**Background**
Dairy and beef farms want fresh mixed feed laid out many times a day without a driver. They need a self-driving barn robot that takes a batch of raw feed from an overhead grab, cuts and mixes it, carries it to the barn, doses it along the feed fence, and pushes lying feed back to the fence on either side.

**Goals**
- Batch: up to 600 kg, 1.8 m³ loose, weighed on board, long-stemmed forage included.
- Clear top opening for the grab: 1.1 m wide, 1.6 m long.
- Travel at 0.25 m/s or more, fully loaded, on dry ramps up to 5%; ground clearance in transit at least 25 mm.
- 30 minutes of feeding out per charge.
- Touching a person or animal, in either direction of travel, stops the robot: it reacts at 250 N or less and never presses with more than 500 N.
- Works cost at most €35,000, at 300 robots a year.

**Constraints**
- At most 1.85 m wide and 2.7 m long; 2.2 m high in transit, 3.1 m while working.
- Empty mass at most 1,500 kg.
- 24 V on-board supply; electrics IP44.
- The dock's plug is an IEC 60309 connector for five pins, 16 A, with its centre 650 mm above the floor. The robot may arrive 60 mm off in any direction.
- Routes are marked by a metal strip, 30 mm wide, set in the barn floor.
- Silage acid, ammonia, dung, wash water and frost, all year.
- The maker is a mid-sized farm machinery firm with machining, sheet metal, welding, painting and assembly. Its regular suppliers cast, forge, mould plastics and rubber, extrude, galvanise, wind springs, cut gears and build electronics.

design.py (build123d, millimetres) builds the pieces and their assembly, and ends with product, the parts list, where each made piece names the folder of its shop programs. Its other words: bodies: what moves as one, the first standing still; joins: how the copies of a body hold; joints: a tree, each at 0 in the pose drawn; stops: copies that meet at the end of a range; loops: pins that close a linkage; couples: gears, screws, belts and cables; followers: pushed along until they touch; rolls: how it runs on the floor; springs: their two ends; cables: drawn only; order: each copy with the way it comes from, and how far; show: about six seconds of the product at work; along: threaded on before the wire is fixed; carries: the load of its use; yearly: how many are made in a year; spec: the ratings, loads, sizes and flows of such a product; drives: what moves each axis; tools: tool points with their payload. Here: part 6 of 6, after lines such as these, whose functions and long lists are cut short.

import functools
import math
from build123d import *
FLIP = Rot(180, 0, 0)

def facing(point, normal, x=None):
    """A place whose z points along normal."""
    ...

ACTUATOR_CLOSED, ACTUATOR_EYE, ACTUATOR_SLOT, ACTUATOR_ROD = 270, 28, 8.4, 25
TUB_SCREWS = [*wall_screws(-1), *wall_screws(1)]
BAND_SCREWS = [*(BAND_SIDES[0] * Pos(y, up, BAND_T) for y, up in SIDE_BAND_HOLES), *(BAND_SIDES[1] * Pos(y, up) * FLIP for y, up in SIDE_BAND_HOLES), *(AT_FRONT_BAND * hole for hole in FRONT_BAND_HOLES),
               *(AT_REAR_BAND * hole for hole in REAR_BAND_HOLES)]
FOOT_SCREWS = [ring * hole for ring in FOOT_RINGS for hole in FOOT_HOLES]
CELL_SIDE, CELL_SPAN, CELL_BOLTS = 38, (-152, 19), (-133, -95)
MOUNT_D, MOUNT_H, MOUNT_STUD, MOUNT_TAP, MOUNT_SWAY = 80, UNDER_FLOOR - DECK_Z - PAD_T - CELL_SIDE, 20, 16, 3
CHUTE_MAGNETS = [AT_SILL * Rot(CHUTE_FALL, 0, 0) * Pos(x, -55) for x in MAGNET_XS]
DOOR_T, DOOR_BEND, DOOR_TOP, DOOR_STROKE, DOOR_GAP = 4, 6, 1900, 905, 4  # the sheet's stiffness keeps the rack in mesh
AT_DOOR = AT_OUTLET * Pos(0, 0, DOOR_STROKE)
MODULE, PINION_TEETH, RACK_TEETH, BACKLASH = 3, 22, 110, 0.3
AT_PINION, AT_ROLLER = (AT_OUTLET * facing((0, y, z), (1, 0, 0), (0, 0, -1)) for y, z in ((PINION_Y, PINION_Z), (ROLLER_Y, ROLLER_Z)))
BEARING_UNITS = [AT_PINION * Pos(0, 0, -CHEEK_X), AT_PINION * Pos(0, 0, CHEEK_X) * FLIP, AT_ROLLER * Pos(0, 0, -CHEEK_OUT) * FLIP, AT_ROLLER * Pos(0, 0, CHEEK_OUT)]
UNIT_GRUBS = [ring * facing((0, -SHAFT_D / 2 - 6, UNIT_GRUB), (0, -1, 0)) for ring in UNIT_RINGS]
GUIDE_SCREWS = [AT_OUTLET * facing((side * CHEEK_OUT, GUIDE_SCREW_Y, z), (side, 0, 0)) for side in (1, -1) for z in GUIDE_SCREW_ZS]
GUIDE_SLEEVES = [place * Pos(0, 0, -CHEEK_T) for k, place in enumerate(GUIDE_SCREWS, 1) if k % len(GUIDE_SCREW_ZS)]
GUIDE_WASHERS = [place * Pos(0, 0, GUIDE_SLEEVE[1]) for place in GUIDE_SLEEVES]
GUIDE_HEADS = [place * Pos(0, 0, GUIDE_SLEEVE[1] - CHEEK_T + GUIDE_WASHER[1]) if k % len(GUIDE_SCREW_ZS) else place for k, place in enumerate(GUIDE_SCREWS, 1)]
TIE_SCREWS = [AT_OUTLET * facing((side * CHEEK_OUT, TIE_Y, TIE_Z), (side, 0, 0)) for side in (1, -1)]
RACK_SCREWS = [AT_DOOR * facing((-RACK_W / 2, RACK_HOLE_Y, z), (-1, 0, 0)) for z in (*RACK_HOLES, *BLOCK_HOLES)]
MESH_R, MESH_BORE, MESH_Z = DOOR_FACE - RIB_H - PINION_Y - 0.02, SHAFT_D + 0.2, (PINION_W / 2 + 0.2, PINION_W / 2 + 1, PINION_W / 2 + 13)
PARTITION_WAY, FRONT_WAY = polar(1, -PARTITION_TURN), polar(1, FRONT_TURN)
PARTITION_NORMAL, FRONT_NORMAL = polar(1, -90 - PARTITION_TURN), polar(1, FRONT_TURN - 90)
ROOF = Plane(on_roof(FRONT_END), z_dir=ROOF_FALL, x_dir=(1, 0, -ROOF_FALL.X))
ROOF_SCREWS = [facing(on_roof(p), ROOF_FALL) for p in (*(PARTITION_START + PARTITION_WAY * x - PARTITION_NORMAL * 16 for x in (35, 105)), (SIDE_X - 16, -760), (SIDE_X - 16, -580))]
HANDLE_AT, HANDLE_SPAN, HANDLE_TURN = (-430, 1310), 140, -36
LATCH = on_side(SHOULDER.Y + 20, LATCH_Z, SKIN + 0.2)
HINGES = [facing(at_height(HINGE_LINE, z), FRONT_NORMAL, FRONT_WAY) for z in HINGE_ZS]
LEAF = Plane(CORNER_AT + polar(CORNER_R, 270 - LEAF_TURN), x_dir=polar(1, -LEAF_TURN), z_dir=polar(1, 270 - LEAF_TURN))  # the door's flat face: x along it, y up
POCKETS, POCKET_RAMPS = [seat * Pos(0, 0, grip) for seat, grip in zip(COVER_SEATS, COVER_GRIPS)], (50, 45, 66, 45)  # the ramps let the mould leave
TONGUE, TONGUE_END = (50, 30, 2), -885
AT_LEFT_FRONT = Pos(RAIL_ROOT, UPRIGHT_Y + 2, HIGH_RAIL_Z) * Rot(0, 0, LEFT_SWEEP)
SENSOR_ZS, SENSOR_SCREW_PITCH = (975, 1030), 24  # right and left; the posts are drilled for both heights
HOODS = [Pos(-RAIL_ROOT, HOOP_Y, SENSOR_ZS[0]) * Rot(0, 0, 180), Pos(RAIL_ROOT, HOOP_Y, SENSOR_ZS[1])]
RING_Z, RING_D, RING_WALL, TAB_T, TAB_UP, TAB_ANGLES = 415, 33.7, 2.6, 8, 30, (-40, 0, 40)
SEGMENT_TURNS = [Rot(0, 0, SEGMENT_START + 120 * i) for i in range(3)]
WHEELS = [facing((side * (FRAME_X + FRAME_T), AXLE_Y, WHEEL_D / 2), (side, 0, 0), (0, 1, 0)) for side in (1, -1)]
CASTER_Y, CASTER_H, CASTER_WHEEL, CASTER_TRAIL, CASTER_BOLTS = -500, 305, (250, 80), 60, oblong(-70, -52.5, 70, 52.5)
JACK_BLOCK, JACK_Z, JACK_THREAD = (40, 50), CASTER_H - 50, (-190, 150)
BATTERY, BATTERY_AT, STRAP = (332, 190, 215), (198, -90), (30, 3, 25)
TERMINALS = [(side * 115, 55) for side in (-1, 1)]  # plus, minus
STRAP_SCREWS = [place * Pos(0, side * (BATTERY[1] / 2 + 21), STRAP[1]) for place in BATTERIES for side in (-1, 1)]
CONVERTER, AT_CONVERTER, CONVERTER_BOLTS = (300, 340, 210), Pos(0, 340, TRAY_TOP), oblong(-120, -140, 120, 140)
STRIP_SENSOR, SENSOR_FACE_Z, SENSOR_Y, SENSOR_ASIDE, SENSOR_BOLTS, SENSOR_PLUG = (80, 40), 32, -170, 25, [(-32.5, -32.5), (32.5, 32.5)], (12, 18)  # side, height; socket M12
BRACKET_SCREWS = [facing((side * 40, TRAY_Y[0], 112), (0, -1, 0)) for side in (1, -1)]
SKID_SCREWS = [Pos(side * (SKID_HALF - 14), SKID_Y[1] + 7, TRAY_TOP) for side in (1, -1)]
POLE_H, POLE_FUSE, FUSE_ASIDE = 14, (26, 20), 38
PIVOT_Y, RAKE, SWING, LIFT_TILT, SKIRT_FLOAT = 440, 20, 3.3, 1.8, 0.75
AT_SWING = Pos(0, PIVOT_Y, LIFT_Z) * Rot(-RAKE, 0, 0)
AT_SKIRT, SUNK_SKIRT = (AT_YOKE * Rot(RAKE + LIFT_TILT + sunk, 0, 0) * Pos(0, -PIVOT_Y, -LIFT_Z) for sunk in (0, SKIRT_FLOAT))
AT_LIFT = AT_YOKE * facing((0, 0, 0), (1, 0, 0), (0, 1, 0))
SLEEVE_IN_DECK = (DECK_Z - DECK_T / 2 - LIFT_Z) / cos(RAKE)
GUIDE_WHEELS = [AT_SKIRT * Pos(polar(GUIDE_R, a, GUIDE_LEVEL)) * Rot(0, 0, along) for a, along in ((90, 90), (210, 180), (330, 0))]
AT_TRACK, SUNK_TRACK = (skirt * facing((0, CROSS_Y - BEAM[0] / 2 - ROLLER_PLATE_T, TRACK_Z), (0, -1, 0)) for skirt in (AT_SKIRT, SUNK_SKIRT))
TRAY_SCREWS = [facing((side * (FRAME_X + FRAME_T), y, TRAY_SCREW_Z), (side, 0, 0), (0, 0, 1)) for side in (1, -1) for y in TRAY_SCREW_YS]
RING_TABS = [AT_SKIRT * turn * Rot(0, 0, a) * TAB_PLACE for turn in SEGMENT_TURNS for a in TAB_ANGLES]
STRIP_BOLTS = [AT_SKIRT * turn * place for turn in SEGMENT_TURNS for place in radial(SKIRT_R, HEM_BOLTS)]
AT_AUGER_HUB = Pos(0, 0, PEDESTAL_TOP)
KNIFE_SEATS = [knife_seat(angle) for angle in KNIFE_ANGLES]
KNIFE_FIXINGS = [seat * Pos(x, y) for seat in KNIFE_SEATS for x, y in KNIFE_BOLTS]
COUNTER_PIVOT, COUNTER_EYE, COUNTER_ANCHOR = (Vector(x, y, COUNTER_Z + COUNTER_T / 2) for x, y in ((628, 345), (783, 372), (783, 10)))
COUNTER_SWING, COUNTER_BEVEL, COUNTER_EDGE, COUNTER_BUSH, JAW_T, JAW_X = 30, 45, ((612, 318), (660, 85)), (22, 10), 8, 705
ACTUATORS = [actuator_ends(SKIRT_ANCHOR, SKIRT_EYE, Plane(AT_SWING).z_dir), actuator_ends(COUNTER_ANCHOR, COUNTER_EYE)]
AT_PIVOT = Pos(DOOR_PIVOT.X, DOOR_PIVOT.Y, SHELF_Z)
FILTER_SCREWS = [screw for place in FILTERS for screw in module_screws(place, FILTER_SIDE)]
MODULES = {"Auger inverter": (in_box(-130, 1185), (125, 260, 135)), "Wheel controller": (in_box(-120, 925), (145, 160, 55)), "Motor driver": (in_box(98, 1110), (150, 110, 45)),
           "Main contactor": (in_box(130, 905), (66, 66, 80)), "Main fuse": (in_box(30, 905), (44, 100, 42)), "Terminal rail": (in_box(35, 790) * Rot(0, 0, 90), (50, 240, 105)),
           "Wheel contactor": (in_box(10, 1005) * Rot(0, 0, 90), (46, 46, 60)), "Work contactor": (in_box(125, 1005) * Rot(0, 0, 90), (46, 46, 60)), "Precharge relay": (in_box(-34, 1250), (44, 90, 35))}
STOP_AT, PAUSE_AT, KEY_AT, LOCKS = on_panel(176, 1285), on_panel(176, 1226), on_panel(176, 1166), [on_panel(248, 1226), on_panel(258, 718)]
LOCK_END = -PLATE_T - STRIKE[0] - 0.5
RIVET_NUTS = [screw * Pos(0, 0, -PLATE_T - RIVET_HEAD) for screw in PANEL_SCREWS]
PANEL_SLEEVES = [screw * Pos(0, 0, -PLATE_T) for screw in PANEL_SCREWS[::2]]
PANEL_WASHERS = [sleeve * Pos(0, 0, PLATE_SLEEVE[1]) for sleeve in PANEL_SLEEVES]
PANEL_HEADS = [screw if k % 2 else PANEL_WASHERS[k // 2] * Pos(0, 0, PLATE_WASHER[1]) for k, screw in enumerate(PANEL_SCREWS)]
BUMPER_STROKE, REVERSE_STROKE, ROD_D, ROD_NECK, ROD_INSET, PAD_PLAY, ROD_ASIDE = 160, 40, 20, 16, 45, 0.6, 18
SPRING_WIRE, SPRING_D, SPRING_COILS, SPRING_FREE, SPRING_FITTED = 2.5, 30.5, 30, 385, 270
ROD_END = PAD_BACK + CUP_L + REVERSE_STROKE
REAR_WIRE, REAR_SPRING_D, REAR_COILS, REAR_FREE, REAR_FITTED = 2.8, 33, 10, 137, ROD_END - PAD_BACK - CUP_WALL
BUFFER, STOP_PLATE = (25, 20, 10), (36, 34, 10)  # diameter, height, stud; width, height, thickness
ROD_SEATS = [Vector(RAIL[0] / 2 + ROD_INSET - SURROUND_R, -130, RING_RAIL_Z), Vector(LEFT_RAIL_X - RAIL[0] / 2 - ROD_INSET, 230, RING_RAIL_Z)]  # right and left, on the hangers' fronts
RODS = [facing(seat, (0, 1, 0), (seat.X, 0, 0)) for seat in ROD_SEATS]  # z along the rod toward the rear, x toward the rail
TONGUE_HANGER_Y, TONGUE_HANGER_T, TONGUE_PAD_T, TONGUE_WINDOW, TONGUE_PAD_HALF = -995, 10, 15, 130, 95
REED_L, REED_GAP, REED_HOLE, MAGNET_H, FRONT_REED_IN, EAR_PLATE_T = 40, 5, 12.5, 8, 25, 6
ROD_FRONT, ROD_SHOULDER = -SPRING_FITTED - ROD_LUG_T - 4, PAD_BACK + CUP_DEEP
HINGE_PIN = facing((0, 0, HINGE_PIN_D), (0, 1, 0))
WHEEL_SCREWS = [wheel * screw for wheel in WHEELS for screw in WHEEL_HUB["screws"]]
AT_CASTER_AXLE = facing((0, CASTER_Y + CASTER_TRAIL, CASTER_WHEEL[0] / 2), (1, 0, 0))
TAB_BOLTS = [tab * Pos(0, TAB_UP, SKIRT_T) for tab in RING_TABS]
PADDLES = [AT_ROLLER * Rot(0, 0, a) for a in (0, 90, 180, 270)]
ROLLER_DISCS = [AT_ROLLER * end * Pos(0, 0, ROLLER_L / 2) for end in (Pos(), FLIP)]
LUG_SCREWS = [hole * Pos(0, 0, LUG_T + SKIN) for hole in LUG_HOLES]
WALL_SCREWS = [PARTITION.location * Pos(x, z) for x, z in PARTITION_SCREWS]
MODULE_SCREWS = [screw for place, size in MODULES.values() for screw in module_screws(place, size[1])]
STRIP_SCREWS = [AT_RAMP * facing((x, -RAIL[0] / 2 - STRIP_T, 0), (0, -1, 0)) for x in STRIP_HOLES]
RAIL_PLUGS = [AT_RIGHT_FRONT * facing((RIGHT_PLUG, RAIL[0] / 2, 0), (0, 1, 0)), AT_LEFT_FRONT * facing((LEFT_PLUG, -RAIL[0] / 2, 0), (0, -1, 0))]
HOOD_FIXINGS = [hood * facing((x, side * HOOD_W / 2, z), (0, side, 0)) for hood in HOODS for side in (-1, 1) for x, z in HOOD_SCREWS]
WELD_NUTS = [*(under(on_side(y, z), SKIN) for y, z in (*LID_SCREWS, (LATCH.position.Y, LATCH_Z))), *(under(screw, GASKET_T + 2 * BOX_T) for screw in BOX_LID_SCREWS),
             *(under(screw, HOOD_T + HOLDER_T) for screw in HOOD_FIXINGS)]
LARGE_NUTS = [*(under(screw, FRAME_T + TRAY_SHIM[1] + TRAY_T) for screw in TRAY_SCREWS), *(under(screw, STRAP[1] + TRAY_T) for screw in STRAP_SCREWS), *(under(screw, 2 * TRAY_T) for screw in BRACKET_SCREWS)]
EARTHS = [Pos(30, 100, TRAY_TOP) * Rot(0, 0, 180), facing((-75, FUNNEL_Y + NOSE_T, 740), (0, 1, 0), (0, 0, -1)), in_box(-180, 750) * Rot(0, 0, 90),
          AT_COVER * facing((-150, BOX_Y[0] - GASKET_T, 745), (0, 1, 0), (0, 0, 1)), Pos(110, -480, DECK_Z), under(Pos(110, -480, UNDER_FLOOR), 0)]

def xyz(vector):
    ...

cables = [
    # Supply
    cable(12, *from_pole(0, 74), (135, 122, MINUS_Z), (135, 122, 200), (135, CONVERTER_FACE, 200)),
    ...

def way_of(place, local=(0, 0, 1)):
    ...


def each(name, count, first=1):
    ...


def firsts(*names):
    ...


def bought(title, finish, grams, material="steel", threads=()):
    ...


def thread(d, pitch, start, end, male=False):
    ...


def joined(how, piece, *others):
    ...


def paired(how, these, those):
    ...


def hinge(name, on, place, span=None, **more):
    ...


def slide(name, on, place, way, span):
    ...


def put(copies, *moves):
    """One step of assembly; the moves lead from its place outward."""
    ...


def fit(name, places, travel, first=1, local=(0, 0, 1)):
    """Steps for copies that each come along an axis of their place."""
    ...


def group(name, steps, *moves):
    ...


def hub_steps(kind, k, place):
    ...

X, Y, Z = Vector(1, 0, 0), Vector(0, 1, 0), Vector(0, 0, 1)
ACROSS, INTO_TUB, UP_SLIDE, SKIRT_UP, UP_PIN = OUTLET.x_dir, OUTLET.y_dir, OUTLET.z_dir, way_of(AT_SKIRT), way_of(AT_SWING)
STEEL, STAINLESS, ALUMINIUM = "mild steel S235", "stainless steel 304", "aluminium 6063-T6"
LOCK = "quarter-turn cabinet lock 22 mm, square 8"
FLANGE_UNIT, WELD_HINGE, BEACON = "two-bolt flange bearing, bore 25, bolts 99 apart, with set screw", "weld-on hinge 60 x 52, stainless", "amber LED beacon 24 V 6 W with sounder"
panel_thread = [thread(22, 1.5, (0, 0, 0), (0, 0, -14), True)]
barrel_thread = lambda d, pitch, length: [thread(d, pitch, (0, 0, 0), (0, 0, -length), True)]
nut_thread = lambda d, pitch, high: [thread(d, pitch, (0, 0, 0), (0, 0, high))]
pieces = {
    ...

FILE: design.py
    "Jack": bought("levelling foot M20 x 340, foot 60, hexagon top", "zinc steel", 1230, threads=[thread(20, 2.5, *((0, 0, z) for z in JACK_THREAD), True)]),
    "Rest foot": bought("rubber foot 40 x 12, stud M10 x 40", "black rubber", 55, "steel", [thread(10, 1.5, (0, 0, -24), (0, 0, 16), True)]),
    "Load cell": bought("shear beam load cell 2500 kg, 171 x 38 x 38, 2 mV/V, IP68", "stainless steel", 1700, STAINLESS, nut_thread(12, 1.75, CELL_SIDE)),
    "Load mount": bought("rubber load mount for shear beam cells, 80 x 55, 2500 kg, stud and tapped hole M12", "black rubber", 750, "steel",
                         [thread(12, 1.75, (0, 0, 0), (0, 0, -MOUNT_STUD), True), thread(12, 1.75, (0, 0, MOUNT_H), (0, 0, MOUNT_H - MOUNT_TAP))]),
    "Pot magnet": bought("stainless-faced pot magnet 60 x 15, M6", "stainless steel", 310, STAINLESS, [thread(6, 1, (0, 0, 0), (0, 0, -15))]),
    "Buffer": bought("rubber buffer 25 x 20, stud M8 x 10, 55 Shore A", "black rubber", 22, "rubber NR", barrel_thread(8, 1.25, BUFFER[2])),
    "Battery": bought("lithium iron phosphate battery 25.6 V 100 Ah, IP65, with protection board 150 A, 300 A for 10 s, and thermistor", "black plastic", 20000, "ABS",
                      [thread(8, 1.25, (x, y, BATTERY[2] + POLE_H), (x, y, BATTERY[2])) for x, y in TERMINALS]),
    "Converter": bought("inverter-charger 25.6 V 6 kW, 230 V, three-phase input, IP65, with insulation monitor and fused outputs", "#2d5f9a paint", 22000, "aluminium", [thread(8, 1.25, (x, y, 0), (x, y, 16)) for x, y in CONVERTER_BOLTS]),
    "Auger inverter": bought("frequency inverter 230 V 4 kW with power factor correction and safe torque off", "dark grey plastic", 3400, "ABS"),
    "Wheel controller": bought("two-channel traction controller 24 V 2 x 60 A with brake outputs", "black paint", 1400, "aluminium"),
    "Motor driver": bought("four-channel DC motor driver 24 V 4 x 30 A, peak 60 A, with safe torque off", "aluminium", 700, "aluminium"),
    "Main contactor": bought("contactor 24 V 200 A with mirror contact", "black plastic", 450, "PA6"),
    **{name: bought("contactor 24 V 100 A with mirror contact", "black plastic", 200, "PA6") for name in ("Wheel contactor", "Work contactor")},
    "Precharge relay": bought("precharge module 24 V: relay with force-guided contacts and resistor 10 ohm 50 W", "aluminium", 160, "aluminium"),
    "Main fuse": bought("fuse holder with fuse 160 A", "black plastic", 160, "PA6"),
    "Terminal rail": bought("terminal rail with circuit breakers and safety controller with speed, direction and contactor monitors", "light grey plastic", 1300, "PA6"),
    "Filter fan": bought("filter fan 24 V 10 W, 100 m3/h, 130 x 130, IP54, with thermostat", "light grey plastic", 520, "ABS"),
    "Outlet filter": bought("outlet filter 130 x 130, IP54", "light grey plastic", 130, "ABS"),
    "Isolator": bought("battery isolator switch, two circuits, 48 V 2 x 250 A, padlockable, IP66", "red plastic", 620, "PA6"),
    "Mains switch": bought("enclosed mains switch-disconnector, four poles and earth terminal, 400 V 25 A, padlockable, IP65", "#e0c020 plastic", 330, "PC"),
    "Entry plate": bought("membrane cable entry plate, 18 cables, IP65", "light grey plastic", 220, "TPE"),
    "Signal box": bought("CAN input and output box 24 V 2 W, IP67", "black plastic", 380, "PA6"),
    "Weighing box": bought("three-channel load cell interface 24 V 2 W, IP67", "aluminium", 450, "aluminium"),
    "Strip sensor": bought("analogue inductive block sensor 80 x 80 x 40 for flush mounting, 24 V, range 10 to 50, two selectable frequencies, IP68", "black plastic", 360, "PBT", [thread(5, 0.8, (x, y, 0), (x, y, -12)) for x, y in SENSOR_BOLTS]),
    "Park switch": bought("inductive proximity switch M18, 24 V, range 8", "nickel", 70, "brass", barrel_thread(18, 1, 32)),
    "Park switch nut": bought("sensor nut M18 x 1", "nickel", 8, "brass", nut_thread(18, 1, 4)),
    "Reed switch": bought("coded reed safety switch M12, 24 V, for a gap of 5, off beyond 6 aside", "nickel", 40, "brass", barrel_thread(12, 1, REED_L)),
    "Reed magnet": bought("coded actuator M12 of the reed safety switch", "nickel", 22, "brass", barrel_thread(12, 1, 12)),
    "Reed switch nut": bought("sensor nut M12 x 1", "nickel", 4, "brass", nut_thread(12, 1, 4)),
    "Laser": bought("laser distance sensor 24 V 2 W, 0.2 to 4 m", "black plastic", 130, "ABS", [thread(5, 0.8, (x, 0, 0), (x, 0, -12)) for x in (-15, 15)]),
    "Ultrasonic sensor": bought("ultrasonic distance sensor 24 V 1 W, 0.2 to 4 m", "black plastic", 150, "PBT", [thread(5, 0.8, (0, 0, z), (16, 0, z)) for z in (-SENSOR_SCREW_PITCH / 2, SENSOR_SCREW_PITCH / 2)]),
    "Beacon foot": bought(BEACON, "black plastic", 140, "ABS", panel_thread),
    "Beacon lens": bought(BEACON, "#f07818 plastic", 110, "PC"),
    "Antenna": bought("Bluetooth dome antenna", "white plastic", 90, "ASA", panel_thread),
    "Stop button": bought("emergency stop button 22 mm, two NC contacts, 24 V", "red plastic", 70, "PA6", panel_thread),
    "Pause button": bought("lit push button 22 mm, 24 V", "#2d6fd0 plastic", 45, "PA6", panel_thread),
    "Key switch": bought("key switch 22 mm, two NC safety contacts and a signal contact, 24 V", "chrome", 80, "zinc", panel_thread),
    "Door lock": bought(LOCK, "chrome", 80, "zinc", panel_thread),
    "Lock spindle": bought(LOCK, "chrome", 40, "zinc", [thread(5, 0.8, (0, 0, LOCK_END - 2.8), (0, 0, LOCK_END + 10))]),
    **{name: bought("panel nut M22 x 1.5", "nickel", 9, "brass", nut_thread(22, 1.5, 5)) for name in ("Panel nut", "Roof nut")},
    "Charge inlet": bought("panel inlet IEC 60309, five pins, 16 A", "red plastic", 210, "PA6"),
    "Hinge pin leaf": bought(WELD_HINGE, "stainless steel", 70, STAINLESS),
    "Hinge leaf": bought(WELD_HINGE, "stainless steel", 40, STAINLESS),
    "Handle": bought("ledge handle 160, holes M6 140 apart", "light grey plastic", 50, "PA6", [thread(6, 1, (x, 0, 0), (x, 0, 14)) for x in (-HANDLE_SPAN / 2, HANDLE_SPAN / 2)]),
    "Post cap": {**bought("finned round tube plug 33.7", "light grey plastic", 4, "LDPE"), "flexible": True},
    "Rail plug": bought("snap-in hole plug 25", "light grey plastic", 2, "LDPE"),
    "Tube plug": bought("ribbed plug for tube 30 x 30 x 3", "light grey plastic", 5, "LDPE"),
    "Hoop plug": bought("ribbed plug for tube 30 x 30 x 4", "light grey plastic", 5, "LDPE"),
}
pieces["Jack block"]["threads"] = nut_thread(20, 2.5, JACK_BLOCK[1])

AUGER_WELDMENT = [*firsts("Core ring", "First flight", "Second flight", "Third flight", "Fourth flight", "Scraper")]
bodies = {
    "frame": ["Deck-1"],
    **{f"{side} wheel": [*(f"{name}-{k}" for name in ("Wheel spindle", "Wheel bearing nut", "Wheel drive key", "Wheel seat key", "Wheel gear output", "Wheel centre", "Tyre", "Wheel washer", "Wheel screw")),
                         *each("Wheel bearing cone", 2, 2 * k - 1)] for k, side in ((1, "left"), (2, "right"))},
    "caster swivel": ["Caster fork-1"],
    "caster wheel": ["Caster wheel-1"],
    "auger": [*firsts("Auger spindle", "Auger bearing nut", "Auger drive key", "Auger seat key", "Auger gear output", "Drive hub", "Auger core", "Hub keeper", "Auger cap", "Cap screw"), *AUGER_WELDMENT,
              *each("Auger bearing cone", 2), *each("Core screw", 6), *each("Knife holder", 5), *each("Small knife", 3), *each("Large knife", 2), *each("Knife bolt", 10), *each("Knife washer", 10), *each("Knife nut", 10)],
    "door": [*firsts("Slide door", "Rack rib", "Rack", "End block"), *each("Rack screw", len(RACK_SCREWS))],
    "pinion": [*firsts("Door shaft", "Pinion", "Pinion key", "Pinion set screw", "Shaft collar", "Collar screw", "Shaft key", "Door gear output"), *each("Flange bearing ring", 2), *each("Bearing set screw", 2)],
    "mesh roller": ["Mesh roller-1"],
    "dosing roller": [*firsts("Roller shaft", "Roller tube", "Roller gear output", "Park arm", "Park arm pin", "Park arm screw"), "Shaft key-2", *each("Roller disc", 2), *each("Paddle", 4), *each("Flange bearing ring", 2, 3), *each("Bearing set screw", 2, 3)],
    "counter knife": firsts("Counter knife", "Counter knife bush"),
    "skirt swing": [*firsts("Swing pin", "Swing washer", "Swing screw", "Swing arm", "Lift bolt", "Lift washer", "Lift nut"), *each("Yoke ear", 2)],
    "skirt lift": [*firsts("Lift sleeve", "Carrier spine", "Carrier beam", "Drive pin", "Roller plate", "Track stud", "Track nut"), *each("Lift bush", 2), *each("Guide bearing inner ring", 6),
                   *(copy for name in ("Axle plate", "Guide axle", "Guide spacer", "Guide washer", "Guide axle screw", "Axle washer", "Axle nut") for copy in each(name, 3))],
    "bumper": [*firsts("Surround", "Rail link", "Return rail", "Right front rail", "Cross rail", "Tongue", "Tongue stop", "Buffer", "Left front rail", "Ramp rail", "Left rail", "Right post", "Left post", "Corner plate", "Corner guard", "Side guard", "Magnet tab",
                       "Rubbing strip", "Hoop bar", "Hoop brace"), *each("Reed switch nut", 2, 3), *each("Hoop washer", 12), *each("Hoop nut", 6), *each("Weld nut", 8, 9), *each("Hood screw", 8), *each("Cable tie", 3),
               *(copy for name in ("Upright", "Post cap", "Rail plug", "Hoop post", "Brace sleeve", "Brace bolt", "Sensor holder", "Ultrasonic sensor", "Sensor hood", "Bumper rod", "Tube plug", "Hoop plug", "Front rod lug", "Rear rod lug",
                                   "Buffer washer", "Buffer screw", "Reed magnet", "Rail screw") for copy in each(name, 2)),
               *(copy for name in ("Rubbing strip screw", "Hoop sleeve", "Hoop bolt", "Ultrasonic screw") for copy in each(name, 4))],
    **{f"{side} cup": [f"Centring cup-{k}"] for k, side in ((1, "right"), (2, "left"))},
    "maintenance door": ["Maintenance door-1", *each("Hinge leaf", 2)],
    "latch screw": ["Latch screw-1"],
    "red door": [*firsts("Red door", "Panel plate", "Stop button", "Pause button", "Key switch"), *each("Rivet nut", 4), *each("Panel sleeve", 2), *each("Panel washer", 2), *each("Panel screw", 4), *each("Door lock", 2), *each("Panel nut", 5)],
    **{f"{level} lock": [f"{name}-{k}" for name in ("Lock spindle", "Lock tongue", "Tongue washer", "Tongue screw")] for k, level in ((1, "upper"), (2, "lower"))},
    "track roller": ["Track roller-1"],
    **{f"guide wheel {k}": [f"Guide wheel-{k}", *each("Guide bearing outer ring", 2, 2 * k - 1)] for k in (1, 2, 3)},
    "skirt spin": ["Rotation tube-1", *each("Ring tab", 9), *each("Segment screw", 9), *each("Strip screw", 24), *(copy for name in ("Skirt segment", "Skirt hem", "Floor strip", "Backing strip") for copy in each(name, 3))],
    **{f"{name} actuator": [f"Actuator-{k}", f"Actuator bolt-{2 * k - 1}", f"Actuator nut-{2 * k - 1}"] for k, name in ((1, "skirt"), (2, "knife"))},
    **{f"{name} rod": [f"Actuator rod-{k}", f"Actuator bolt-{2 * k}", f"Actuator nut-{2 * k}"] for k, name in ((1, "skirt"), (2, "knife"))},
}

joins = [
    *joined("weld", "Deck-1", *each("Side plate", 2), *each("Tower side", 2), *each("Cross tube", 2), *each("Cell pad", 3), "Tower web-1", "Swing sleeve-1", *each("Swing gusset", 2)), *joined("weld", "Swing sleeve-1", *each("Swing gusset", 2)),
    *joined("weld", "Tower base-1", *each("Tower side", 2), *firsts("Tower web", "Jack gusset", "Lift cam"), "Jack block-3"), *joined("weld", "Jack gusset-1", "Tower side-1", "Cross tube-1"),
    *paired("weld", each("Cross tube", 2) * 2, each("Side plate", 2) + each("Tower side", 2)),
    *paired("weld", each("Side plate", 2), each("Jack block", 2)), ["Side plate-2", "Skirt anchor-1", "weld"],
    *joined("press", "Wheel housing-1", *each("Wheel bearing cup", 2), "Wheel seal-1"), *joined("press", "Wheel housing-2", *each("Wheel bearing cup", 2, 3), "Wheel seal-2"),
    *paired("press", sorted(each("Wheel spindle", 2) * 2), each("Wheel bearing cone", 4)), *joined("press", "Auger spindle-1", *each("Auger bearing cone", 2)),
    *joined("press", "Auger housing-1", *each("Auger bearing cup", 2), "Auger seal-1"),
    *joined("weld", "Swing arm-1", "Swing pin-1", *each("Yoke ear", 2)), *joined("press", "Swing sleeve-1", *each("Swing bush", 2)), *joined("press", "Lift sleeve-1", *each("Lift bush", 2)),
    *joined("weld", "Carrier spine-1", "Lift sleeve-1", "Carrier beam-1", "Drive pin-1", "Axle plate-1"), *joined("weld", "Carrier beam-1", "Roller plate-1", *each("Axle plate", 2, 2)),
    *paired("press", sorted(each("Guide wheel", 3) * 2), each("Guide bearing outer ring", 6)),
    *joined("weld", "Rotation tube-1", *each("Ring tab", 9)), *paired("weld", each("Skirt segment", 3), each("Skirt hem", 3)),
    *joined("weld", "Tub floor-1", *firsts("Rear wall", "Right wall", "Left wall", "Fan collar", "Pedestal", "Air duct", "Chute", "Nose rib", "Shelf rib"), *each("Foot ring", 3), *each("Cell boss", 3), *firsts("Right hanger", "Left hanger")),
    *paired("weld", each("Foot ring", 2, 2), firsts("Left hanger", "Right hanger")), *joined("weld", "Tongue hanger-1", *firsts("Shelf", "Shelf rib", "Nose rib")),
    *joined("weld", "Rear wall-1", *each("Wall gusset", 2), *firsts("Rear band", "Lower jaw", "Upper jaw", "Rear stay")),
    *joined("weld", "Right wall-1", "Wall gusset-2", *firsts("Front band", "Right cheek", "Partition lug")),
    *joined("weld", "Left wall-1", *firsts("Wall gusset", "Front band", "Left cheek", "Upper lug", "Lower lug", "Front stay")),
    *joined("weld", "Knife anchor-1", "Wall gusset-1", "Lower jaw-1"), ["Pedestal-1", "Pedestal ring-1", "weld"], ["Right cheek-1", "Park bracket-1", "weld"], ["Left cheek-1", "Laser stay-1", "weld"],
    *paired("weld", each("Wall gusset", 2), each("Side band", 2)), *paired("weld", ["Rear band-1", "Front band-1"], each("Rim tube", 2)), ["Rim tube-1", "Rim tube-2", "weld"], ["Front band-1", "Band lug-1", "weld"],
    *(join for band in each("Side band", 2) for join in joined("weld", band, "Rear band-1", "Front band-1", *each("Rim tube", 2))),
    *joined("weld", "Shelf-1", *firsts("Shelf rim", "Nose rib", "Shelf rib", "Shelf lug", "Door strike")), *joined("weld", "Nose rib-1", "Nose plate-1", "Tongue ear-1"), ["Nose plate-1", "Cover bracket-1", "weld"], ["Shelf rim-1", "Rest lug-1", "weld"],
    ["Fan collar-1", "Cowl seal-1", "clamp"],
    *joined("weld", "Auger core-1", *AUGER_WELDMENT), ["Scraper-1", "First flight-1", "weld"],
    *paired("weld", firsts("First flight", "Second flight", "Third flight"), firsts("Second flight", "Third flight", "Fourth flight")),
    *paired("weld", firsts("First flight", "Second flight", "Third flight", "Fourth flight", "Fourth flight"), each("Knife holder", 5)),
    *paired("press", each("Torque arm", 2), each("Torque bush", 2)),
    *paired("press", ["Right rod pad-1"] * 2 + ["Left rod pad-1"] * 2, each("Rod pad sleeve", 4)), *joined("press", "Tongue pad-1", *each("Tongue pad sleeve", 4)),
    ["Counter knife-1", "Counter knife bush-1", "press"], ["Slide door-1", "Rack rib-1", "weld"], *joined("weld", "Roller tube-1", *each("Roller disc", 2), *each("Paddle", 4)), *joined("weld", "Roller shaft-1", *each("Roller disc", 2)),
    *joined("weld", "Partition-1", *firsts("Upper boss", "Lower boss"), *each("Hinge pin leaf", 2)), *joined("weld", "Maintenance door-1", *each("Hinge leaf", 2)),
    *joined("weld", "Funnel back-1", *each("Funnel side", 4)), *paired("weld", each("Funnel side", 4), [*each("Funnel side", 3, 2), "Funnel side-1"]),
    *joined("weld", "Power box-1", "Box bottom-1", "Box top-1", "Lid keeper-1"), ["Box top-1", "Pivot bracket-1", "weld"], *joined("press", "Power box-1", *each("Standoff", 6)),
    *joined("weld", "Surround-1", *firsts("Magnet tab", "Front rod lug", "Rear rod lug", "Corner plate", "Rail link")), *joined("weld", "Left rail-1", "Front rod lug-2", "Rear rod lug-2", "Side guard-1"),
    ["Tongue-1", "Tongue stop-1", "weld"], ["Corner plate-1", "Corner guard-1", "weld"], *paired("tie", ["Hoop post-1", "Hoop post-2", "Hoop post-2"], each("Cable tie", 3)), *joined("weld", "Return rail-1", "Rail link-1", "Right front rail-1", "Right post-1"),
    *joined("weld", "Cross rail-1", *each("Upright", 2), "Tongue-1"), *paired("weld", each("Upright", 2), ["Right front rail-1", "Left front rail-1"]),
    *joined("weld", "Ramp rail-1", "Left front rail-1", "Left rail-1"), ["Left front rail-1", "Left post-1", "weld"], ["Left rail-1", "Corner plate-1", "weld"],
    *paired("weld", ["Housing side-1"] * 5 + ["Power box-1"] * 3 + sorted(each("Sensor holder", 2) * 4), each("Weld nut", len(WELD_NUTS))), *joined("weld", "Belly tray-1", *each("Large weld nut", 12)),
    *joined("weld", "Sensor bracket-1", *each("Large weld nut", 2, 13)), *paired("press", each("Pole screw", 4), each("Pole boot", 2) + each("Fuse boot", 2)),
    *paired("weld", firsts("Belly tray", "Nose plate", "Power box", "Box lid", "Deck", "Tub floor"), each("Earth stud", len(EARTHS))), ["Roller shaft-1", "Park arm pin-1", "press"],
    *joined("crimp", "Red door-1", *each("Rivet nut", 4)),  # their necks fold to a collar behind the wall
    *joined("weld", "Hoop bar-1", *each("Hoop post", 2)), *paired("glue", each("Battery strap", 2), each("Battery pad", 2)),
    *paired("press", ["Right post-1", "Left post-1"], each("Post cap", 2)), *paired("snap", ["Right front rail-1", "Left front rail-1"], each("Rail plug", 2)), *paired("press", each("Upright", 2) + each("Hoop post", 2), each("Tube plug", 2) + each("Hoop plug", 2)),
]

LATCH_OUT, HATCH_OPEN, LEAF_OPEN = 13 * 360, 110, 103  # the doors open until they meet the left sensor hood and the right post
stroke = lambda ends, closed=ACTUATOR_CLOSED: [round(closed + end - (ends[1].position - ends[0].position).length, 1) for end in (0, 100)]

joints = [
    *(hinge(f"{side} wheel", "frame", facing(wheel.position, X)) for side, wheel in zip(("left", "right"), WHEELS)),
    hinge("caster swivel", "frame", Pos(0, CASTER_Y, CASTER_H - 30)), hinge("caster wheel", "caster swivel", AT_CASTER_AXLE),
    hinge("auger", "frame", AT_AUGER_HUB * FLIP),
    slide("door", "frame", AT_DOOR, UP_SLIDE, [-DOOR_STROKE, 0]), hinge("pinion", "frame", AT_PINION), hinge("mesh roller", "frame", AT_PINION * Pos(0, 0, MESH_Z[1])), hinge("dosing roller", "frame", AT_ROLLER),
    hinge("counter knife", "frame", Pos(COUNTER_PIVOT), [-COUNTER_SWING, 0]),
    hinge("skirt swing", "frame", AT_SWING * Pos(0, 0, SLEEVE_IN_DECK), [-2 * SWING, 0]),
    hinge("skirt lift", "skirt swing", AT_LIFT, [-LIFT_TILT - 0.2, SKIRT_FLOAT]), hinge("track roller", "skirt lift", AT_TRACK),
    hinge("skirt spin", "skirt lift", AT_SKIRT * Pos(0, 0, RING_Z)), *(hinge(f"guide wheel {k}", "skirt lift", place) for k, place in enumerate(GUIDE_WHEELS, 1)),
    slide("bumper", "frame", RODS[1], Y, [-REVERSE_STROKE, BUMPER_STROKE]), *(slide(f"{side} cup", "bumper", rod * Pos(0, 0, ROD_SHOULDER), Y, [0, REVERSE_STROKE]) for side, rod in zip(("right", "left"), RODS)),
    hinge("latch screw", "frame", LATCH, [0, LATCH_OUT], type="screw", pitch=0.8, comes_out=True),
    hinge("maintenance door", "frame", facing((HINGES[0] * HINGE_PIN).position, -Z), [0, HATCH_OPEN], after={"latch screw": LATCH_OUT}, holds_by="hand"),
    hinge("red door", "frame", AT_PIVOT * FLIP, [0, LEAF_OPEN], after={"upper lock": 90, "lower lock": 90}, holds_by="hand"),
    *(hinge(f"{level} lock", "red door", lock * FLIP, [0, 90], holds_by=[f"Door lock-{k}", f"Lock spindle-{k}"]) for k, level, lock in zip((1, 2), ("upper", "lower"), LOCKS)),
    *(joint for name, ends in zip(("skirt", "knife"), ACTUATORS) for joint in (hinge(f"{name} actuator", "frame", ends[0], [-10, 10]), slide(f"{name} rod", f"{name} actuator", ends[1], way_of(ends[1], X), stroke(ends)))),
]

outward = lambda place: Vector(place.position.X, place.position.Y).normalized()
guide_wheel_steps = lambda k: [put(f"Guide wheel-{k}"), *(put([f"Guide bearing {ring} ring-{i}" for ring in ("inner", "outer")], SKIRT_UP * -60) for i in (2 * k, 2 * k - 1)), put(f"Guide axle-{k}", SKIRT_UP * -60)]
earth_steps = lambda k, *onward: [put(f"Earth {name}-{k}", way_of(EARTHS[k - 1]) * 30, *onward) for name in ("stud", "lug", "nut")]
carrier_steps = [
    put("Rotation tube-1"), *fit("Ring tab", RING_TABS, 30),
    *group("carrier frame", [put("Carrier beam-1"), put("Carrier spine-1", Y * 30), put("Roller plate-1", -Y * 30), put("Lift sleeve-1", Z * 30), put("Drive pin-1", SKIRT_UP * 60), put(each("Axle plate", 3), Z * 30),
                             put("Lift bush-1", way_of(AT_LIFT) * 40), put("Lift bush-2", way_of(AT_LIFT) * -40)], SKIRT_UP * -160),
    *(step for k, wheel in enumerate(GUIDE_WHEELS, 1) for step in group(f"guide wheel {k}", guide_wheel_steps(k), way_of(wheel, X) * -30, SKIRT_UP * 100)),
    *fit("Guide spacer", GUIDE_WHEELS, 40), *fit("Guide washer", GUIDE_WHEELS, 40), *fit("Guide axle screw", GUIDE_WHEELS, 110), *fit("Axle washer", GUIDE_WHEELS, -60), *fit("Axle nut", GUIDE_WHEELS, -60)]
sensor_steps = [put("Sensor bracket-1"), put(each("Large weld nut", 2, 13), Y * 30), put(each("Strip sensor", 2), -Z * 40), put(each("Strip sensor screw", 4), Z * 80)]
chassis_steps = [
    put("Deck-1"), put(each("Side plate", 2), -Z * 50), put([*each("Tower side", 2), "Tower web-1"], -Z * 50), put(each("Cross tube", 2), -Z * 200), put("Tower base-1", -Z * 300),
    put("Jack gusset-1", -Y * 300), put("Lift cam-1", X * 700), put("Skirt anchor-1", -Z * 450),
    put("Jack block-1", X * 300), put("Jack block-2", -X * 300), put("Jack block-3", -Z * 300), put("Swing sleeve-1", UP_PIN * 100), put(each("Swing gusset", 2), UP_PIN * 60), put(each("Cell pad", 3), Z * 50),
    *(step for k in (1, 2, 3) for step in group(f"jack {k}", [put(f"Jack-{k}"), put(f"Jack nut-{k}", Z * 200)], -Z * 450)),
    *(step for k, wheel in enumerate(WHEELS, 1) for step in (*group(f"wheel hub {k}", hub_steps("Wheel", k, wheel), way_of(wheel) * 400), put([f"Wheel gearmotor-{k}", f"Wheel gear output-{k}"], way_of(wheel) * -110, -Z * 300))),
    *fit("Wheel housing screw", WHEEL_SCREWS, 300),
    put("Swing bush-1", UP_PIN * 40), put("Swing bush-2", UP_PIN * -40, -Z * 400),
    *group("yoke", [put("Swing arm-1"), put("Swing pin-1", UP_PIN * -130), put(each("Yoke ear", 2), UP_PIN * -30)], UP_PIN * -120, -Z * 400),
    put("Swing washer-1", UP_PIN * 60), put("Swing screw-1", UP_PIN * 60),
    put(["Actuator-1", "Actuator rod-1"], way_of(AT_SWING, Y) * -33, UP_PIN * -30, -Z * 420), put(each("Actuator bolt", 2), UP_PIN * 150), put(each("Actuator nut", 2), UP_PIN * -30, -Z * 450),
    *group("carrier", carrier_steps, SKIRT_UP * -40, -Z * 410), put("Lift bolt-1", way_of(AT_LIFT) * 205, -Z * 60, Y * 400), *(put(f"Lift {name}-1", way_of(AT_LIFT) * -45, -Z * 400) for name in ("washer", "nut")),
    put(["Track stud-1", "Track roller-1"], way_of(AT_TRACK) * 35, X * 200, Z * 200), put("Track nut-1", way_of(AT_TRACK) * -30, X * 200, Z * 200),
    put(firsts("Caster plate", "Caster fork", "Caster wheel"), -Z * 350), *(put(f"Caster screw-{k}", -Z * 30, X * x * 1.5, -Z * 300) for k, (x, _) in enumerate(CASTER_BOLTS, 1)),
    *group("tray", [put("Belly tray-1"), *fit("Large weld nut", LARGE_NUTS[:12], 60), *earth_steps(1), *group("strip sensors", sensor_steps, Y * 3, Z * 280), *fit("Bracket screw", BRACKET_SCREWS, 100),
                    put("Sensor skid-1", -Z * 50), *fit("Skid screw", SKID_SCREWS, 250), put("Battery-1", Z * 250), put("Battery-2", Z * 250), put(each("Battery pad", 2), Z * 50), put(each("Battery strap", 2), Z * 250), *fit("Strap screw", STRAP_SCREWS, 250),
                    put(each("Pole fuse", 2), Z * 50), put(each("Pole lug", 4), Z * 50), put(each("Pole screw", 6), Z * 60), put([*each("Pole boot", 2), *each("Fuse boot", 2)], Z * 80),
                    put("Converter-1", Z * 250), put(each("Converter screw", 4), -Z * 40)], -Z * 320),
    put(each("Tray shim", len(TRAY_SCREWS)), -Z * 100), *fit("Tray washer", TRAY_SCREWS, 400), *fit("Tray screw", TRAY_SCREWS, 400),
    *(step for k, wheel in enumerate(WHEELS, 1) for step in (put([f"Wheel centre-{k}", f"Tyre-{k}"], way_of(wheel) * 60, -Z * 50, way_of(wheel) * 400), put(f"Wheel washer-{k}", way_of(wheel) * 250), put(f"Wheel screw-{k}", way_of(wheel) * 250))),
    *({"put": [trim], "in_place": "wound"} for trim in ("Well trim-1", *each("Window trim", 2))),  # an edge trim is pushed on bit by bit round its hole
    put(each("Overload nut", 3), Z * 50), put(each("Overload screw", 3), Z * 50), put(each("Load cell", 3), Z * 50), put(each("Cell screw", 6), Z * 80), put(each("Load mount", 3), Z * 50),
    put(["Signal box-1", "Weighing box-1"], Z * 100), put(each("Signal box screw", 4), Z * 100), *earth_steps(5)]
bumper_steps = [
    put("Cross rail-1"), put("Upright-1", -X * 30), put("Upright-2", X * 30), put("Tongue-1", Y * 30), put("Right front rail-1", -X * 30), put("Return rail-1", Y * 30), put("Right post-1", Z * 30), put("Rail link-1", X * 30),
    put("Surround-1", Z * 1000), put("Left front rail-1", X * 30), put("Ramp rail-1", Y * 60), put("Left post-1", Z * 30), put("Left rail-1", X * 100), put(firsts("Magnet tab", "Tongue stop", "Corner plate"), Z * 100),
    put([*each("Front rod lug", 2), *each("Rear rod lug", 2), "Side guard-1"], -Z * 150), put("Corner guard-1", Z * 100), put(each("Rail screw", 2), way_of(AT_LEFT_FRONT, Y) * -40),
    put(each("Post cap", 2), Z * 40), *fit("Rail plug", RAIL_PLUGS, 40), put(each("Tube plug", 2), Z * 40), put("Rubbing strip-1", X * 40), *fit("Rubbing strip screw", STRIP_SCREWS, 40),
    put("Buffer-1", Y * 30), put("Reed magnet-1", Z * 40), put("Reed switch nut-3", -Z * 100)]
tub_steps = [
    put("Tub floor-1"), put("Fan collar-1", Z * 30), put("Air duct-1", -Z * 50), put("Pedestal-1", Z * 80), put("Pedestal ring-1", Z * 30), put(each("Cell boss", 3), -Z * 80), *(put(ring, -Z * 80) for ring in each("Foot ring", 3)), put("Chute-1", -Z * 100),
    put("Rear wall-1", Z * 700), put("Right wall-1", -Y * 1100), put("Left wall-1", (600, -600, 0)), put("Wall gusset-1", X * 200), put("Wall gusset-2", -X * 200),
    put("Rear band-1", Z * 200), put("Front band-1", Z * 200), put(each("Side band", 2), Z * 200), put("Rim tube-1", Z * 100), put("Rim tube-2", Z * 100),
    put(each("Pot magnet", 4), way_of(CHUTE_MAGNETS[0]) * -20, -Z * 150), *fit("Magnet screw", CHUTE_MAGNETS, 500),
    put("Left cheek-1", -INTO_TUB * 500), put("Right cheek-1", -INTO_TUB * 500), put("Park bracket-1", -ACROSS * 30, -INTO_TUB * 500), put("Laser stay-1", ACROSS * 500),
    put("Partition lug-1", -Y * 400), put(firsts("Band lug", "Upper lug", "Lower lug"), X * 400), put(firsts("Lower jaw", "Upper jaw", "Front stay", "Rear stay"), X * 400), put("Knife anchor-1", X * 400),
    put(firsts("Right hanger", "Left hanger"), -Z * 400), put(firsts("Nose rib", "Shelf rib"), -Z * 400), put("Shelf-1", -X * 800), put("Shelf rim-1", -Z * 200), put(firsts("Tongue hanger", "Tongue ear"), -Z * 200),
    put("Nose plate-1", X * 20, -Y * 300), put("Cover bracket-1", -Y * 200), put(firsts("Shelf lug", "Door strike"), Z * 5, -Y * 600), *earth_steps(2, Z * 1300), *earth_steps(6, -Z * 100),
    *fit("Band screw", BAND_SCREWS, 40), *(put(f"Band nut-{k}", way_of(screw) * -120, Z * 400) for k, screw in enumerate(BAND_SCREWS, 1)), *fit("Foot ring screw", FOOT_SCREWS, 20), *fit("Foot ring nut", FOOT_SCREWS, -20),
    *(put(f"Wall screw-{k}", way_of(screw) * 150, Z * 400) for k, screw in enumerate(TUB_SCREWS, 1)), *fit("Wall nut", TUB_SCREWS, -30), put("Rest lug-1", -Y * 100), *group("rest", [put("Rest foot-1"), put("Rest nut-1", Z * 40)], -Z * 100)]
auger_drive_steps = [
    put("Pedestal plate-1"), *group("auger hub", hub_steps("Auger", 1, AT_AUGER_HUB), Z * 200), put(["Auger gearmotor-1", "Auger gear output-1"], -Z * 150), put(each("Auger housing screw", 6), Z * 250)]
buffer_steps = [
    *(step for k, side in enumerate(("Right", "Left")) for step in group(f"{side.lower()} rod pad", [put(f"{side} rod pad-1"), put(each("Rod pad sleeve", 2, 2 * k + 1), Y * 30)], -Z * 200)),
    put(each("Rod pad screw", 4), Y * 30, -Z * 200), put("Reed switch-1", Z * 45, -X * 400), put("Reed switch nut-1", -Z * 200),
    *group("bumper", bumper_steps, -Z * 1100),
    *group("tongue pad", [put("Tongue pad-1"), put(each("Tongue pad sleeve", 4), Y * 30)], Y * (TONGUE_END - TONGUE_HANGER_Y - TONGUE_HANGER_T + 5), -Z * 200), put(each("Tongue pad screw", 4), Y * 30, -Z * 200), put("Reed magnet-2", Z * 14, X * 120, -Z * 200), put("Reed switch nut-4", -Z * 12, Y * 60, -Z * 200),
    put("Reed switch-2", Z * 45, X * 120, -Z * 300), put("Reed switch nut-2", -Z * 34.5, X * 120, -Z * 300),
    *(step for k in (1, 2) for step in group(f"centring cup {k}", [put(f"Centring cup-{k}"), put(f"Centring spring-{k}", Y * 60)], -Z * 200)),
    put(each("Bumper spring", 2), -Z * 200), put(each("Bumper rod", 2), Y * (ROD_FRONT - ROD_END - 5), -Z * 250), *(put(each(name, 2), Y * 32, -Z * 200) for name in ("Buffer washer", "Buffer screw"))]
auger_steps = [
    put("Auger core-1"), put("Core ring-1", Z * 150), *(put(f"{name} flight-1", Y * way * 400) for name, way in (("First", 1), ("Second", -1), ("Third", 1), ("Fourth", -1))), put("Scraper-1", -Z * 40),
    *fit("Knife holder", KNIFE_SEATS, 500, local=X), *fit("Small knife", KNIFE_SEATS[:3], 500, local=X), *fit("Large knife", KNIFE_SEATS[3:], 500, local=X),
    *fit("Knife bolt", KNIFE_FIXINGS, 60), *fit("Knife washer", KNIFE_FIXINGS, -30), *fit("Knife nut", KNIFE_FIXINGS, -30)]
gearmotor_steps = lambda k, kind: group(f"{kind.lower()} drive", [
    put(f"Torque arm-{k}"), put(f"Torque bush-{k}", ACROSS * 40), put([f"{kind} gearmotor-1", f"{kind} gear output-1"], ACROSS * 40), put(each("Arm screw", 4, 4 * k - 3), -ACROSS * 40)], ACROSS * 400)
outlet_steps = [
    *(step for k in (1, 2) for step in group(f"door guide {k}", [put(f"Door guide-{k}"), *fit("Guide insert", GUIDE_SCREWS[4 * k - 4:4 * k], 30, 4 * k - 3)], -INTO_TUB * 600)),
    *fit("Guide sleeve", GUIDE_SLEEVES, 30), *fit("Slot washer", GUIDE_WASHERS, 30), *fit("Door guide screw", GUIDE_HEADS, 30),
    *group("slide door", [put("Slide door-1"), put("Rack rib-1", -INTO_TUB * 80), put(firsts("Rack", "End block"), -ACROSS * 5, -INTO_TUB * 80), *fit("Rack screw", RACK_SCREWS, 40)], UP_SLIDE * 500),
    put("Tie rod-1", -INTO_TUB * 500), *fit("Tie screw", TIE_SCREWS, 40),
    *group("door shaft", [put("Door shaft-1"), put("Pinion key-1", INTO_TUB * 30), put("Pinion-1", -ACROSS * 300), put("Pinion set screw-1", -INTO_TUB * 40), put(["Flange bearing-1", "Flange bearing ring-1"], -ACROSS * 60),
                          put("Mesh roller-1", ACROSS * 400), put("Shaft collar-1", ACROSS * 400), put("Collar screw-1", -INTO_TUB * 40), put(["Flange bearing-2", "Flange bearing ring-2"], ACROSS * 200), put("Shaft key-1", INTO_TUB * 60)], -INTO_TUB * 500),
    *group("roller", [put("Roller tube-1"), *fit("Roller disc", ROLLER_DISCS, 30), put("Roller shaft-1", ACROSS * 700), *fit("Paddle", PADDLES, 30, local=X)], -INTO_TUB * 500),
    put(["Flange bearing-3", "Flange bearing ring-3"], -ACROSS * 50, -INTO_TUB * 500), put(["Flange bearing-4", "Flange bearing ring-4"], ACROSS * 300), put("Shaft key-2", INTO_TUB * 12, ACROSS * 300),
    *(put(each(name, 2, 2 * k + 1), way_of(unit) * 35, -INTO_TUB * 500) for name in ("Bearing washer", "Bearing screw") for k, unit in enumerate(BEARING_UNITS)), *fit("Bearing set screw", UNIT_GRUBS, 400),
    put(each("Gear spacer", 2), ACROSS * 400), *gearmotor_steps(1, "Door"), *gearmotor_steps(2, "Roller"), put(each("Torque screw", 2), ACROSS * 400),
    put("Park switch-1", UP_SLIDE * 1400), put("Park switch nut-1", -UP_SLIDE * 30, -ACROSS * 50, UP_SLIDE * 1400), put("Park arm-1", -ACROSS * 5, -INTO_TUB * 500), put("Park arm pin-1", -ACROSS * 40), put("Park arm screw-1", -ACROSS * 40),
    put("Laser-1", -Y * 500), put(each("Laser screw", 2), Z * 40)]
housing_steps = [
    *group("partition", [put("Partition-1"), put(firsts("Upper boss", "Lower boss"), PARTITION_NORMAL * 60), put("Signal box-2", -PARTITION_NORMAL * 60), put(each("Module screw", 2, len(MODULE_SCREWS) + 1), -PARTITION_NORMAL * 60)], -Y * 600),
    *group("housing side", [put("Housing side-1"), put(each("Weld nut", 5), -X * 400)], X * 400), *fit("Housing screw", WALL_SCREWS + LUG_SCREWS, 40),
    *group("roof", [put("Roof-1"), put(firsts("Beacon foot", "Beacon lens", "Antenna"), ROOF.z_dir * 200), put(each("Roof nut", 2), ROOF.z_dir * -200)], UP_SLIDE * 1200), *fit("Roof screw", ROOF_SCREWS, 40),
    *group("inspection cover", [put("Inspection cover-1"), put("Handle-1", X * 40), put(each("Handle screw", 2), -X * 40)], X * 200), put(each("Inspection screw", 5), X * 100),
    put("Maintenance door-1", (200, -200, 0)), *(put([f"Hinge pin leaf-{k}", f"Hinge leaf-{k}"], FRONT_NORMAL * 200) for k in (1, 2)), put("Latch screw-1", X * 100)]
box_steps = [
    put("Power box-1"), put(each("Weld nut", 3, 6), -PARTITION_NORMAL * 15, Z * 700), *earth_steps(3, PARTITION_NORMAL * 200), put("Box bottom-1", -Z * 200), put("Box top-1", Z * 50), put("Pivot bracket-1", Z * 50), put("Lid keeper-1", -PARTITION_WAY * 40), put(each("Standoff", 6), -PARTITION_NORMAL * 40), put("Entry plate-1", -Z * 200), put(each("Entry screw", 4), -Z * 200),
    put(firsts(*MODULES, "Control board"), PARTITION_NORMAL * 200), put([*each("Module screw", len(MODULE_SCREWS)), *each("Board screw", 6)], PARTITION_NORMAL * 200),
    put("Box gasket-1", PARTITION_WAY * 14, PARTITION_NORMAL * 200), put(each("Lid spacer", 3), PARTITION_NORMAL * 200), *group("box lid", [put("Box lid-1"), *earth_steps(4)], PARTITION_WAY * 14, PARTITION_NORMAL * 200),
    put(each("Box lid screw", 3), PARTITION_NORMAL * 200), put("Outlet filter-1", -PARTITION_WAY * 60), *fit("Filter screw", FILTER_SCREWS[2:], 60, 3)]
panel_steps = [
    put("Panel plate-1"), put([*firsts("Stop button", "Pause button", "Key switch"), *each("Door lock", 2), *each("Lock spindle", 2)], LEAF.z_dir * 80), put(each("Panel nut", 5), LEAF.z_dir * -80),
    *(put(each(name, 2), LEAF.z_dir * -30) for name in ("Lock tongue", "Tongue washer", "Tongue screw"))]
hood_steps = lambda k, hood: [
    put(f"Sensor holder-{k}", way_of(hood, X) * 30, -Y * 100), put(each("Weld nut", 4, 4 * k + 5), Z * 60, -Y * 100), put(f"Ultrasonic sensor-{k}", way_of(hood, X) * 150), put(each("Ultrasonic screw", 2, 2 * k - 1), way_of(hood, X) * -70),
    put(f"Sensor hood-{k}", Z * 200), *fit("Hood screw", HOOD_FIXINGS[4 * k - 4:4 * k], 30, 4 * k - 3)]
front_steps = [
    *group("power box", box_steps, PARTITION_NORMAL * 50, Z * 70, -X * 900), put(each("Box foot screw", 2), Z * 85, -X * 600), put(each("Box foot screw", 2, 3), Z * 850, PARTITION_NORMAL * 400),
    put("Filter fan-1", PARTITION_NORMAL * 50, Z * 600, PARTITION_NORMAL * 400), *fit("Filter screw", FILTER_SCREWS[:2], 20), put("Isolator-1", Z * 50, PARTITION_NORMAL * 300),
    put("Mains switch-1", PARTITION_NORMAL * 300), put(each("Isolator screw", 4), Z * 100, PARTITION_NORMAL * 300),
    *group("funnel", [put("Funnel back-1"), *(put(f"Funnel side-{k}", -Y * 200) for k in (1, 2, 3, 4))], -Y * 500), put("Charge inlet-1", -Y * 500), put(each("Inlet screw", 4), -Y * 500),
    put("Pivot washer-1", -Y * 500), *group("red door", [put("Red door-1"), *fit("Rivet nut", RIVET_NUTS, 100), *group("panel", panel_steps, LEAF.z_dir * -300),
                                                *fit("Panel sleeve", PANEL_SLEEVES, 100), *fit("Panel washer", PANEL_WASHERS, 100), *fit("Panel screw", PANEL_HEADS, 100)], LEAF.x_dir * -32, -Y * 500),
    put("Door pivot-1", -Z * 50), put("Door pivot-2", Z * 50),
    put("Red cover-1", PARTITION_NORMAL * 900), *fit("Cover sleeve", POCKETS[:3], 120), *fit("Long cover sleeve", POCKETS[3:], 120), *fit("Cover washer", POCKETS, 120),
    *fit("Cover screw", POCKETS[:3], 120), *fit("Long cover screw", POCKETS[3:], 120)]
hoop_steps = [
    *group("hoop", [put("Hoop bar-1"), put("Hoop post-1", -X * 30), put("Hoop post-2", X * 30), put(each("Hoop plug", 2), -Z * 40)], -Y * 100), put("Hoop brace-1", Y * 20, Z * 1200),
    put([*each("Hoop sleeve", 4), *each("Brace sleeve", 2)], -Y * 100), put(each("Hoop washer", 6), -Y * 100), put([*each("Hoop bolt", 4), *each("Brace bolt", 2)], -Y * 100),
    put(each("Hoop washer", 6, 7), Y * 25), put(each("Hoop nut", 6), Y * 25), *hood_steps(1, HOODS[0]), *hood_steps(2, HOODS[1]),
    {"put": each("Cable tie", 3), "in_place": "tied"}]
skirt_steps = [
    *(step for k, turn in enumerate(SEGMENT_TURNS, 1) for step in group(f"skirt segment {k}", [put(f"Skirt segment-{k}"), put(f"Skirt hem-{k}", -Z * 30)], way_of(AT_SKIRT * turn, X) * 900 - Z * 40)),
    *(put(f"Segment screw-{k}", way_of(bolt) * 16, outward(bolt) * 400 - Z * 150) for k, bolt in enumerate(TAB_BOLTS, 1)), *(put(f"Floor strip-{k}", way_of(AT_SKIRT) * -200) for k in (1, 2, 3)), *(put(f"Backing strip-{k}", way_of(AT_SKIRT) * -200) for k in (1, 2, 3)), *fit("Strip screw", STRIP_BOLTS, 60)]
order = [
    *chassis_steps, *group("tub", [*tub_steps, *outlet_steps, *housing_steps, *front_steps, *buffer_steps], Z * 1200), put(each("Floor screw", 3), Z * 1400),
    put("Cowl seal-1", Z * 1400), *group("auger drive", auger_drive_steps, Z * 1400), put(each("Pedestal screw", 8), Z * 800), put("Drive hub-1", Z * 800), *group("auger", auger_steps, Z * 1400), put(each("Core screw", 6), Z * 800), put("Hub keeper-1", Z * 800), put("Auger cap-1", Z * 800), put("Cap screw-1", Z * 800),
    *group("counter knife", [put("Counter knife-1"), put("Counter knife bush-1", Z * 30)], X * 400), put("Pivot ring-1", X * 400), put("Counter knife bolt-1", Z * 55, X * 400),
    put("Pivot nut washer-1", -Z * 30, X * 400), put("Pivot nut-1", -Z * 30, X * 400),
    put(["Actuator-2", "Actuator rod-2"], X * 400), put(each("Actuator bolt", 2, 3), Z * 1300), put(each("Actuator nut", 2, 3), -Z * 30, X * 400), put("Knife cover-1", X * 400), put(each("Knife cover screw", 2), X * 100),
    *hoop_steps, *skirt_steps]

product = {
    "name": "Mixing and feeding robot",
    "yearly": 300,
    "pieces": pieces,
    "bodies": bodies,
    "joins": joins,
    "joints": joints,
    "stops": [{"joint": "door", "at": -DOOR_STROKE, "between": ["Slide door-1", "Tub floor-1"]}, {"joint": "door", "at": 0, "between": ["Rack rib-1", "Tie rod-1"]},
              {"joint": "bumper", "at": -REVERSE_STROKE, "between": ["Centring cup-2", "Left rod pad-1"]}, {"joint": "bumper", "at": BUMPER_STROKE, "between": ["Buffer-1", "Tongue hanger-1"]},
              *({"joint": f"{side} cup", "at": at, "between": [f"Centring cup-{k}", f"{end}-{k}"]} for k, side in ((1, "right"), (2, "left")) for at, end in ((0, "Bumper rod"), (REVERSE_STROKE, "Rear rod lug")))],
    "springs": [*({"copy": f"Bumper spring-{k}", "from": ["bumper", xyz(seat - Y * SPRING_FITTED)], "to": ["frame", xyz(seat)]} for k, seat in enumerate(ROD_SEATS, 1)),
                *({"copy": f"Centring spring-{k}", "from": [f"{side} cup", xyz(seat + Y * (ROD_END - REAR_FITTED))], "to": ["bumper", xyz(seat + Y * ROD_END)]} for k, side, seat in zip((1, 2), ("right", "left"), ROD_SEATS))],
    "loops": [{"between": [f"{name} rod", body], "at": xyz(ends[1].position), "axis": xyz(way_of(ends[1]))} for name, body, ends in zip(("skirt", "knife"), ("skirt swing", "counter knife"), ACTUATORS)],
    "couples": [{"follows": "pinion", "drive": "door", "ratio": 360 / (math.pi * MODULE * PINION_TEETH), "between": ["Pinion-1", "Rack-1"]},
                {"follows": "mesh roller", "drive": "door", "between": ["Mesh roller-1", "Rack rib-1"], "friction": True},
                *({"follows": f"guide wheel {k}", "drive": "skirt spin", "between": [f"Guide wheel-{k}", "Rotation tube-1"], "friction": True} for k in (1, 2, 3))],
    "followers": [{"joint": "skirt lift", "between": ["Track roller-1", "Lift cam-1"], "toward": 1},
                  *({"joint": f"{side} cup", "between": [f"Centring cup-{k}", f"{side.title()} rod pad-1"], "toward": -1} for k, side in ((1, "right"), (2, "left")))],
    "rolls": {"along": [0, -1, 0], "wheels": [["left wheel", "Tyre-1"], ["right wheel", "Tyre-2"], ["caster wheel", "Caster wheel-1"]]},
    "drives": [
        *({"joint": f"{side} wheel", "by": [f"Wheel gearmotor-{k}", f"Wheel gear output-{k}"], "rated": 230, "peak": 430, "speed": 86, "brake": True} for k, side in ((1, "left"), (2, "right"))),
        {"joint": "auger", "by": ["Auger gearmotor-1", "Auger gear output-1"], "rated": 1050, "peak": 1600, "speed": 150},
        {"joint": "door", "by": ["Door gearmotor-1", "Door gear output-1"], "rated": 1300, "peak": 2000, "speed": 69, "brake": True},
        {"joint": "dosing roller", "by": ["Roller gearmotor-1", "Roller gear output-1"], "rated": 20, "peak": 50, "speed": 900},
        {"joint": "counter knife", "by": ["Actuator-2", "Actuator rod-2"], "rated": 360, "peak": 360, "speed": 5.6, "brake": True},
        {"joint": "skirt swing", "by": ["Actuator-1", "Actuator rod-1"], "rated": 1570, "peak": 1570, "speed": 1.4, "brake": True}],
    "tools": [{"on": "Tub floor-1", "at": [0, 0, 1150], "payload_kg": 600}],
    "cables": cables,
    "order": order,
    "show": [{"move": {"door": -DOOR_STROKE, "skirt swing": -SWING}, "seconds": 1}, {"move": {"auger": 360, "counter knife": -COUNTER_SWING}, "seconds": 1.5},
             {"move": {"door": 0, "skirt swing": 0, "counter knife": 0, "auger": 540}, "seconds": 1.5},
             {"move": {"roll": 750, "auger": 900, "dosing roller": 1440, "skirt spin": 50}, "seconds": 2.5, "steady": True}],
    "carries": [{"on": ["Tub floor-1"], "newtons": 5900}],
    "spec": {"grams": 1275000, "size": [2406, 1650, 2800], "volts": 24, "ip": 44},
}
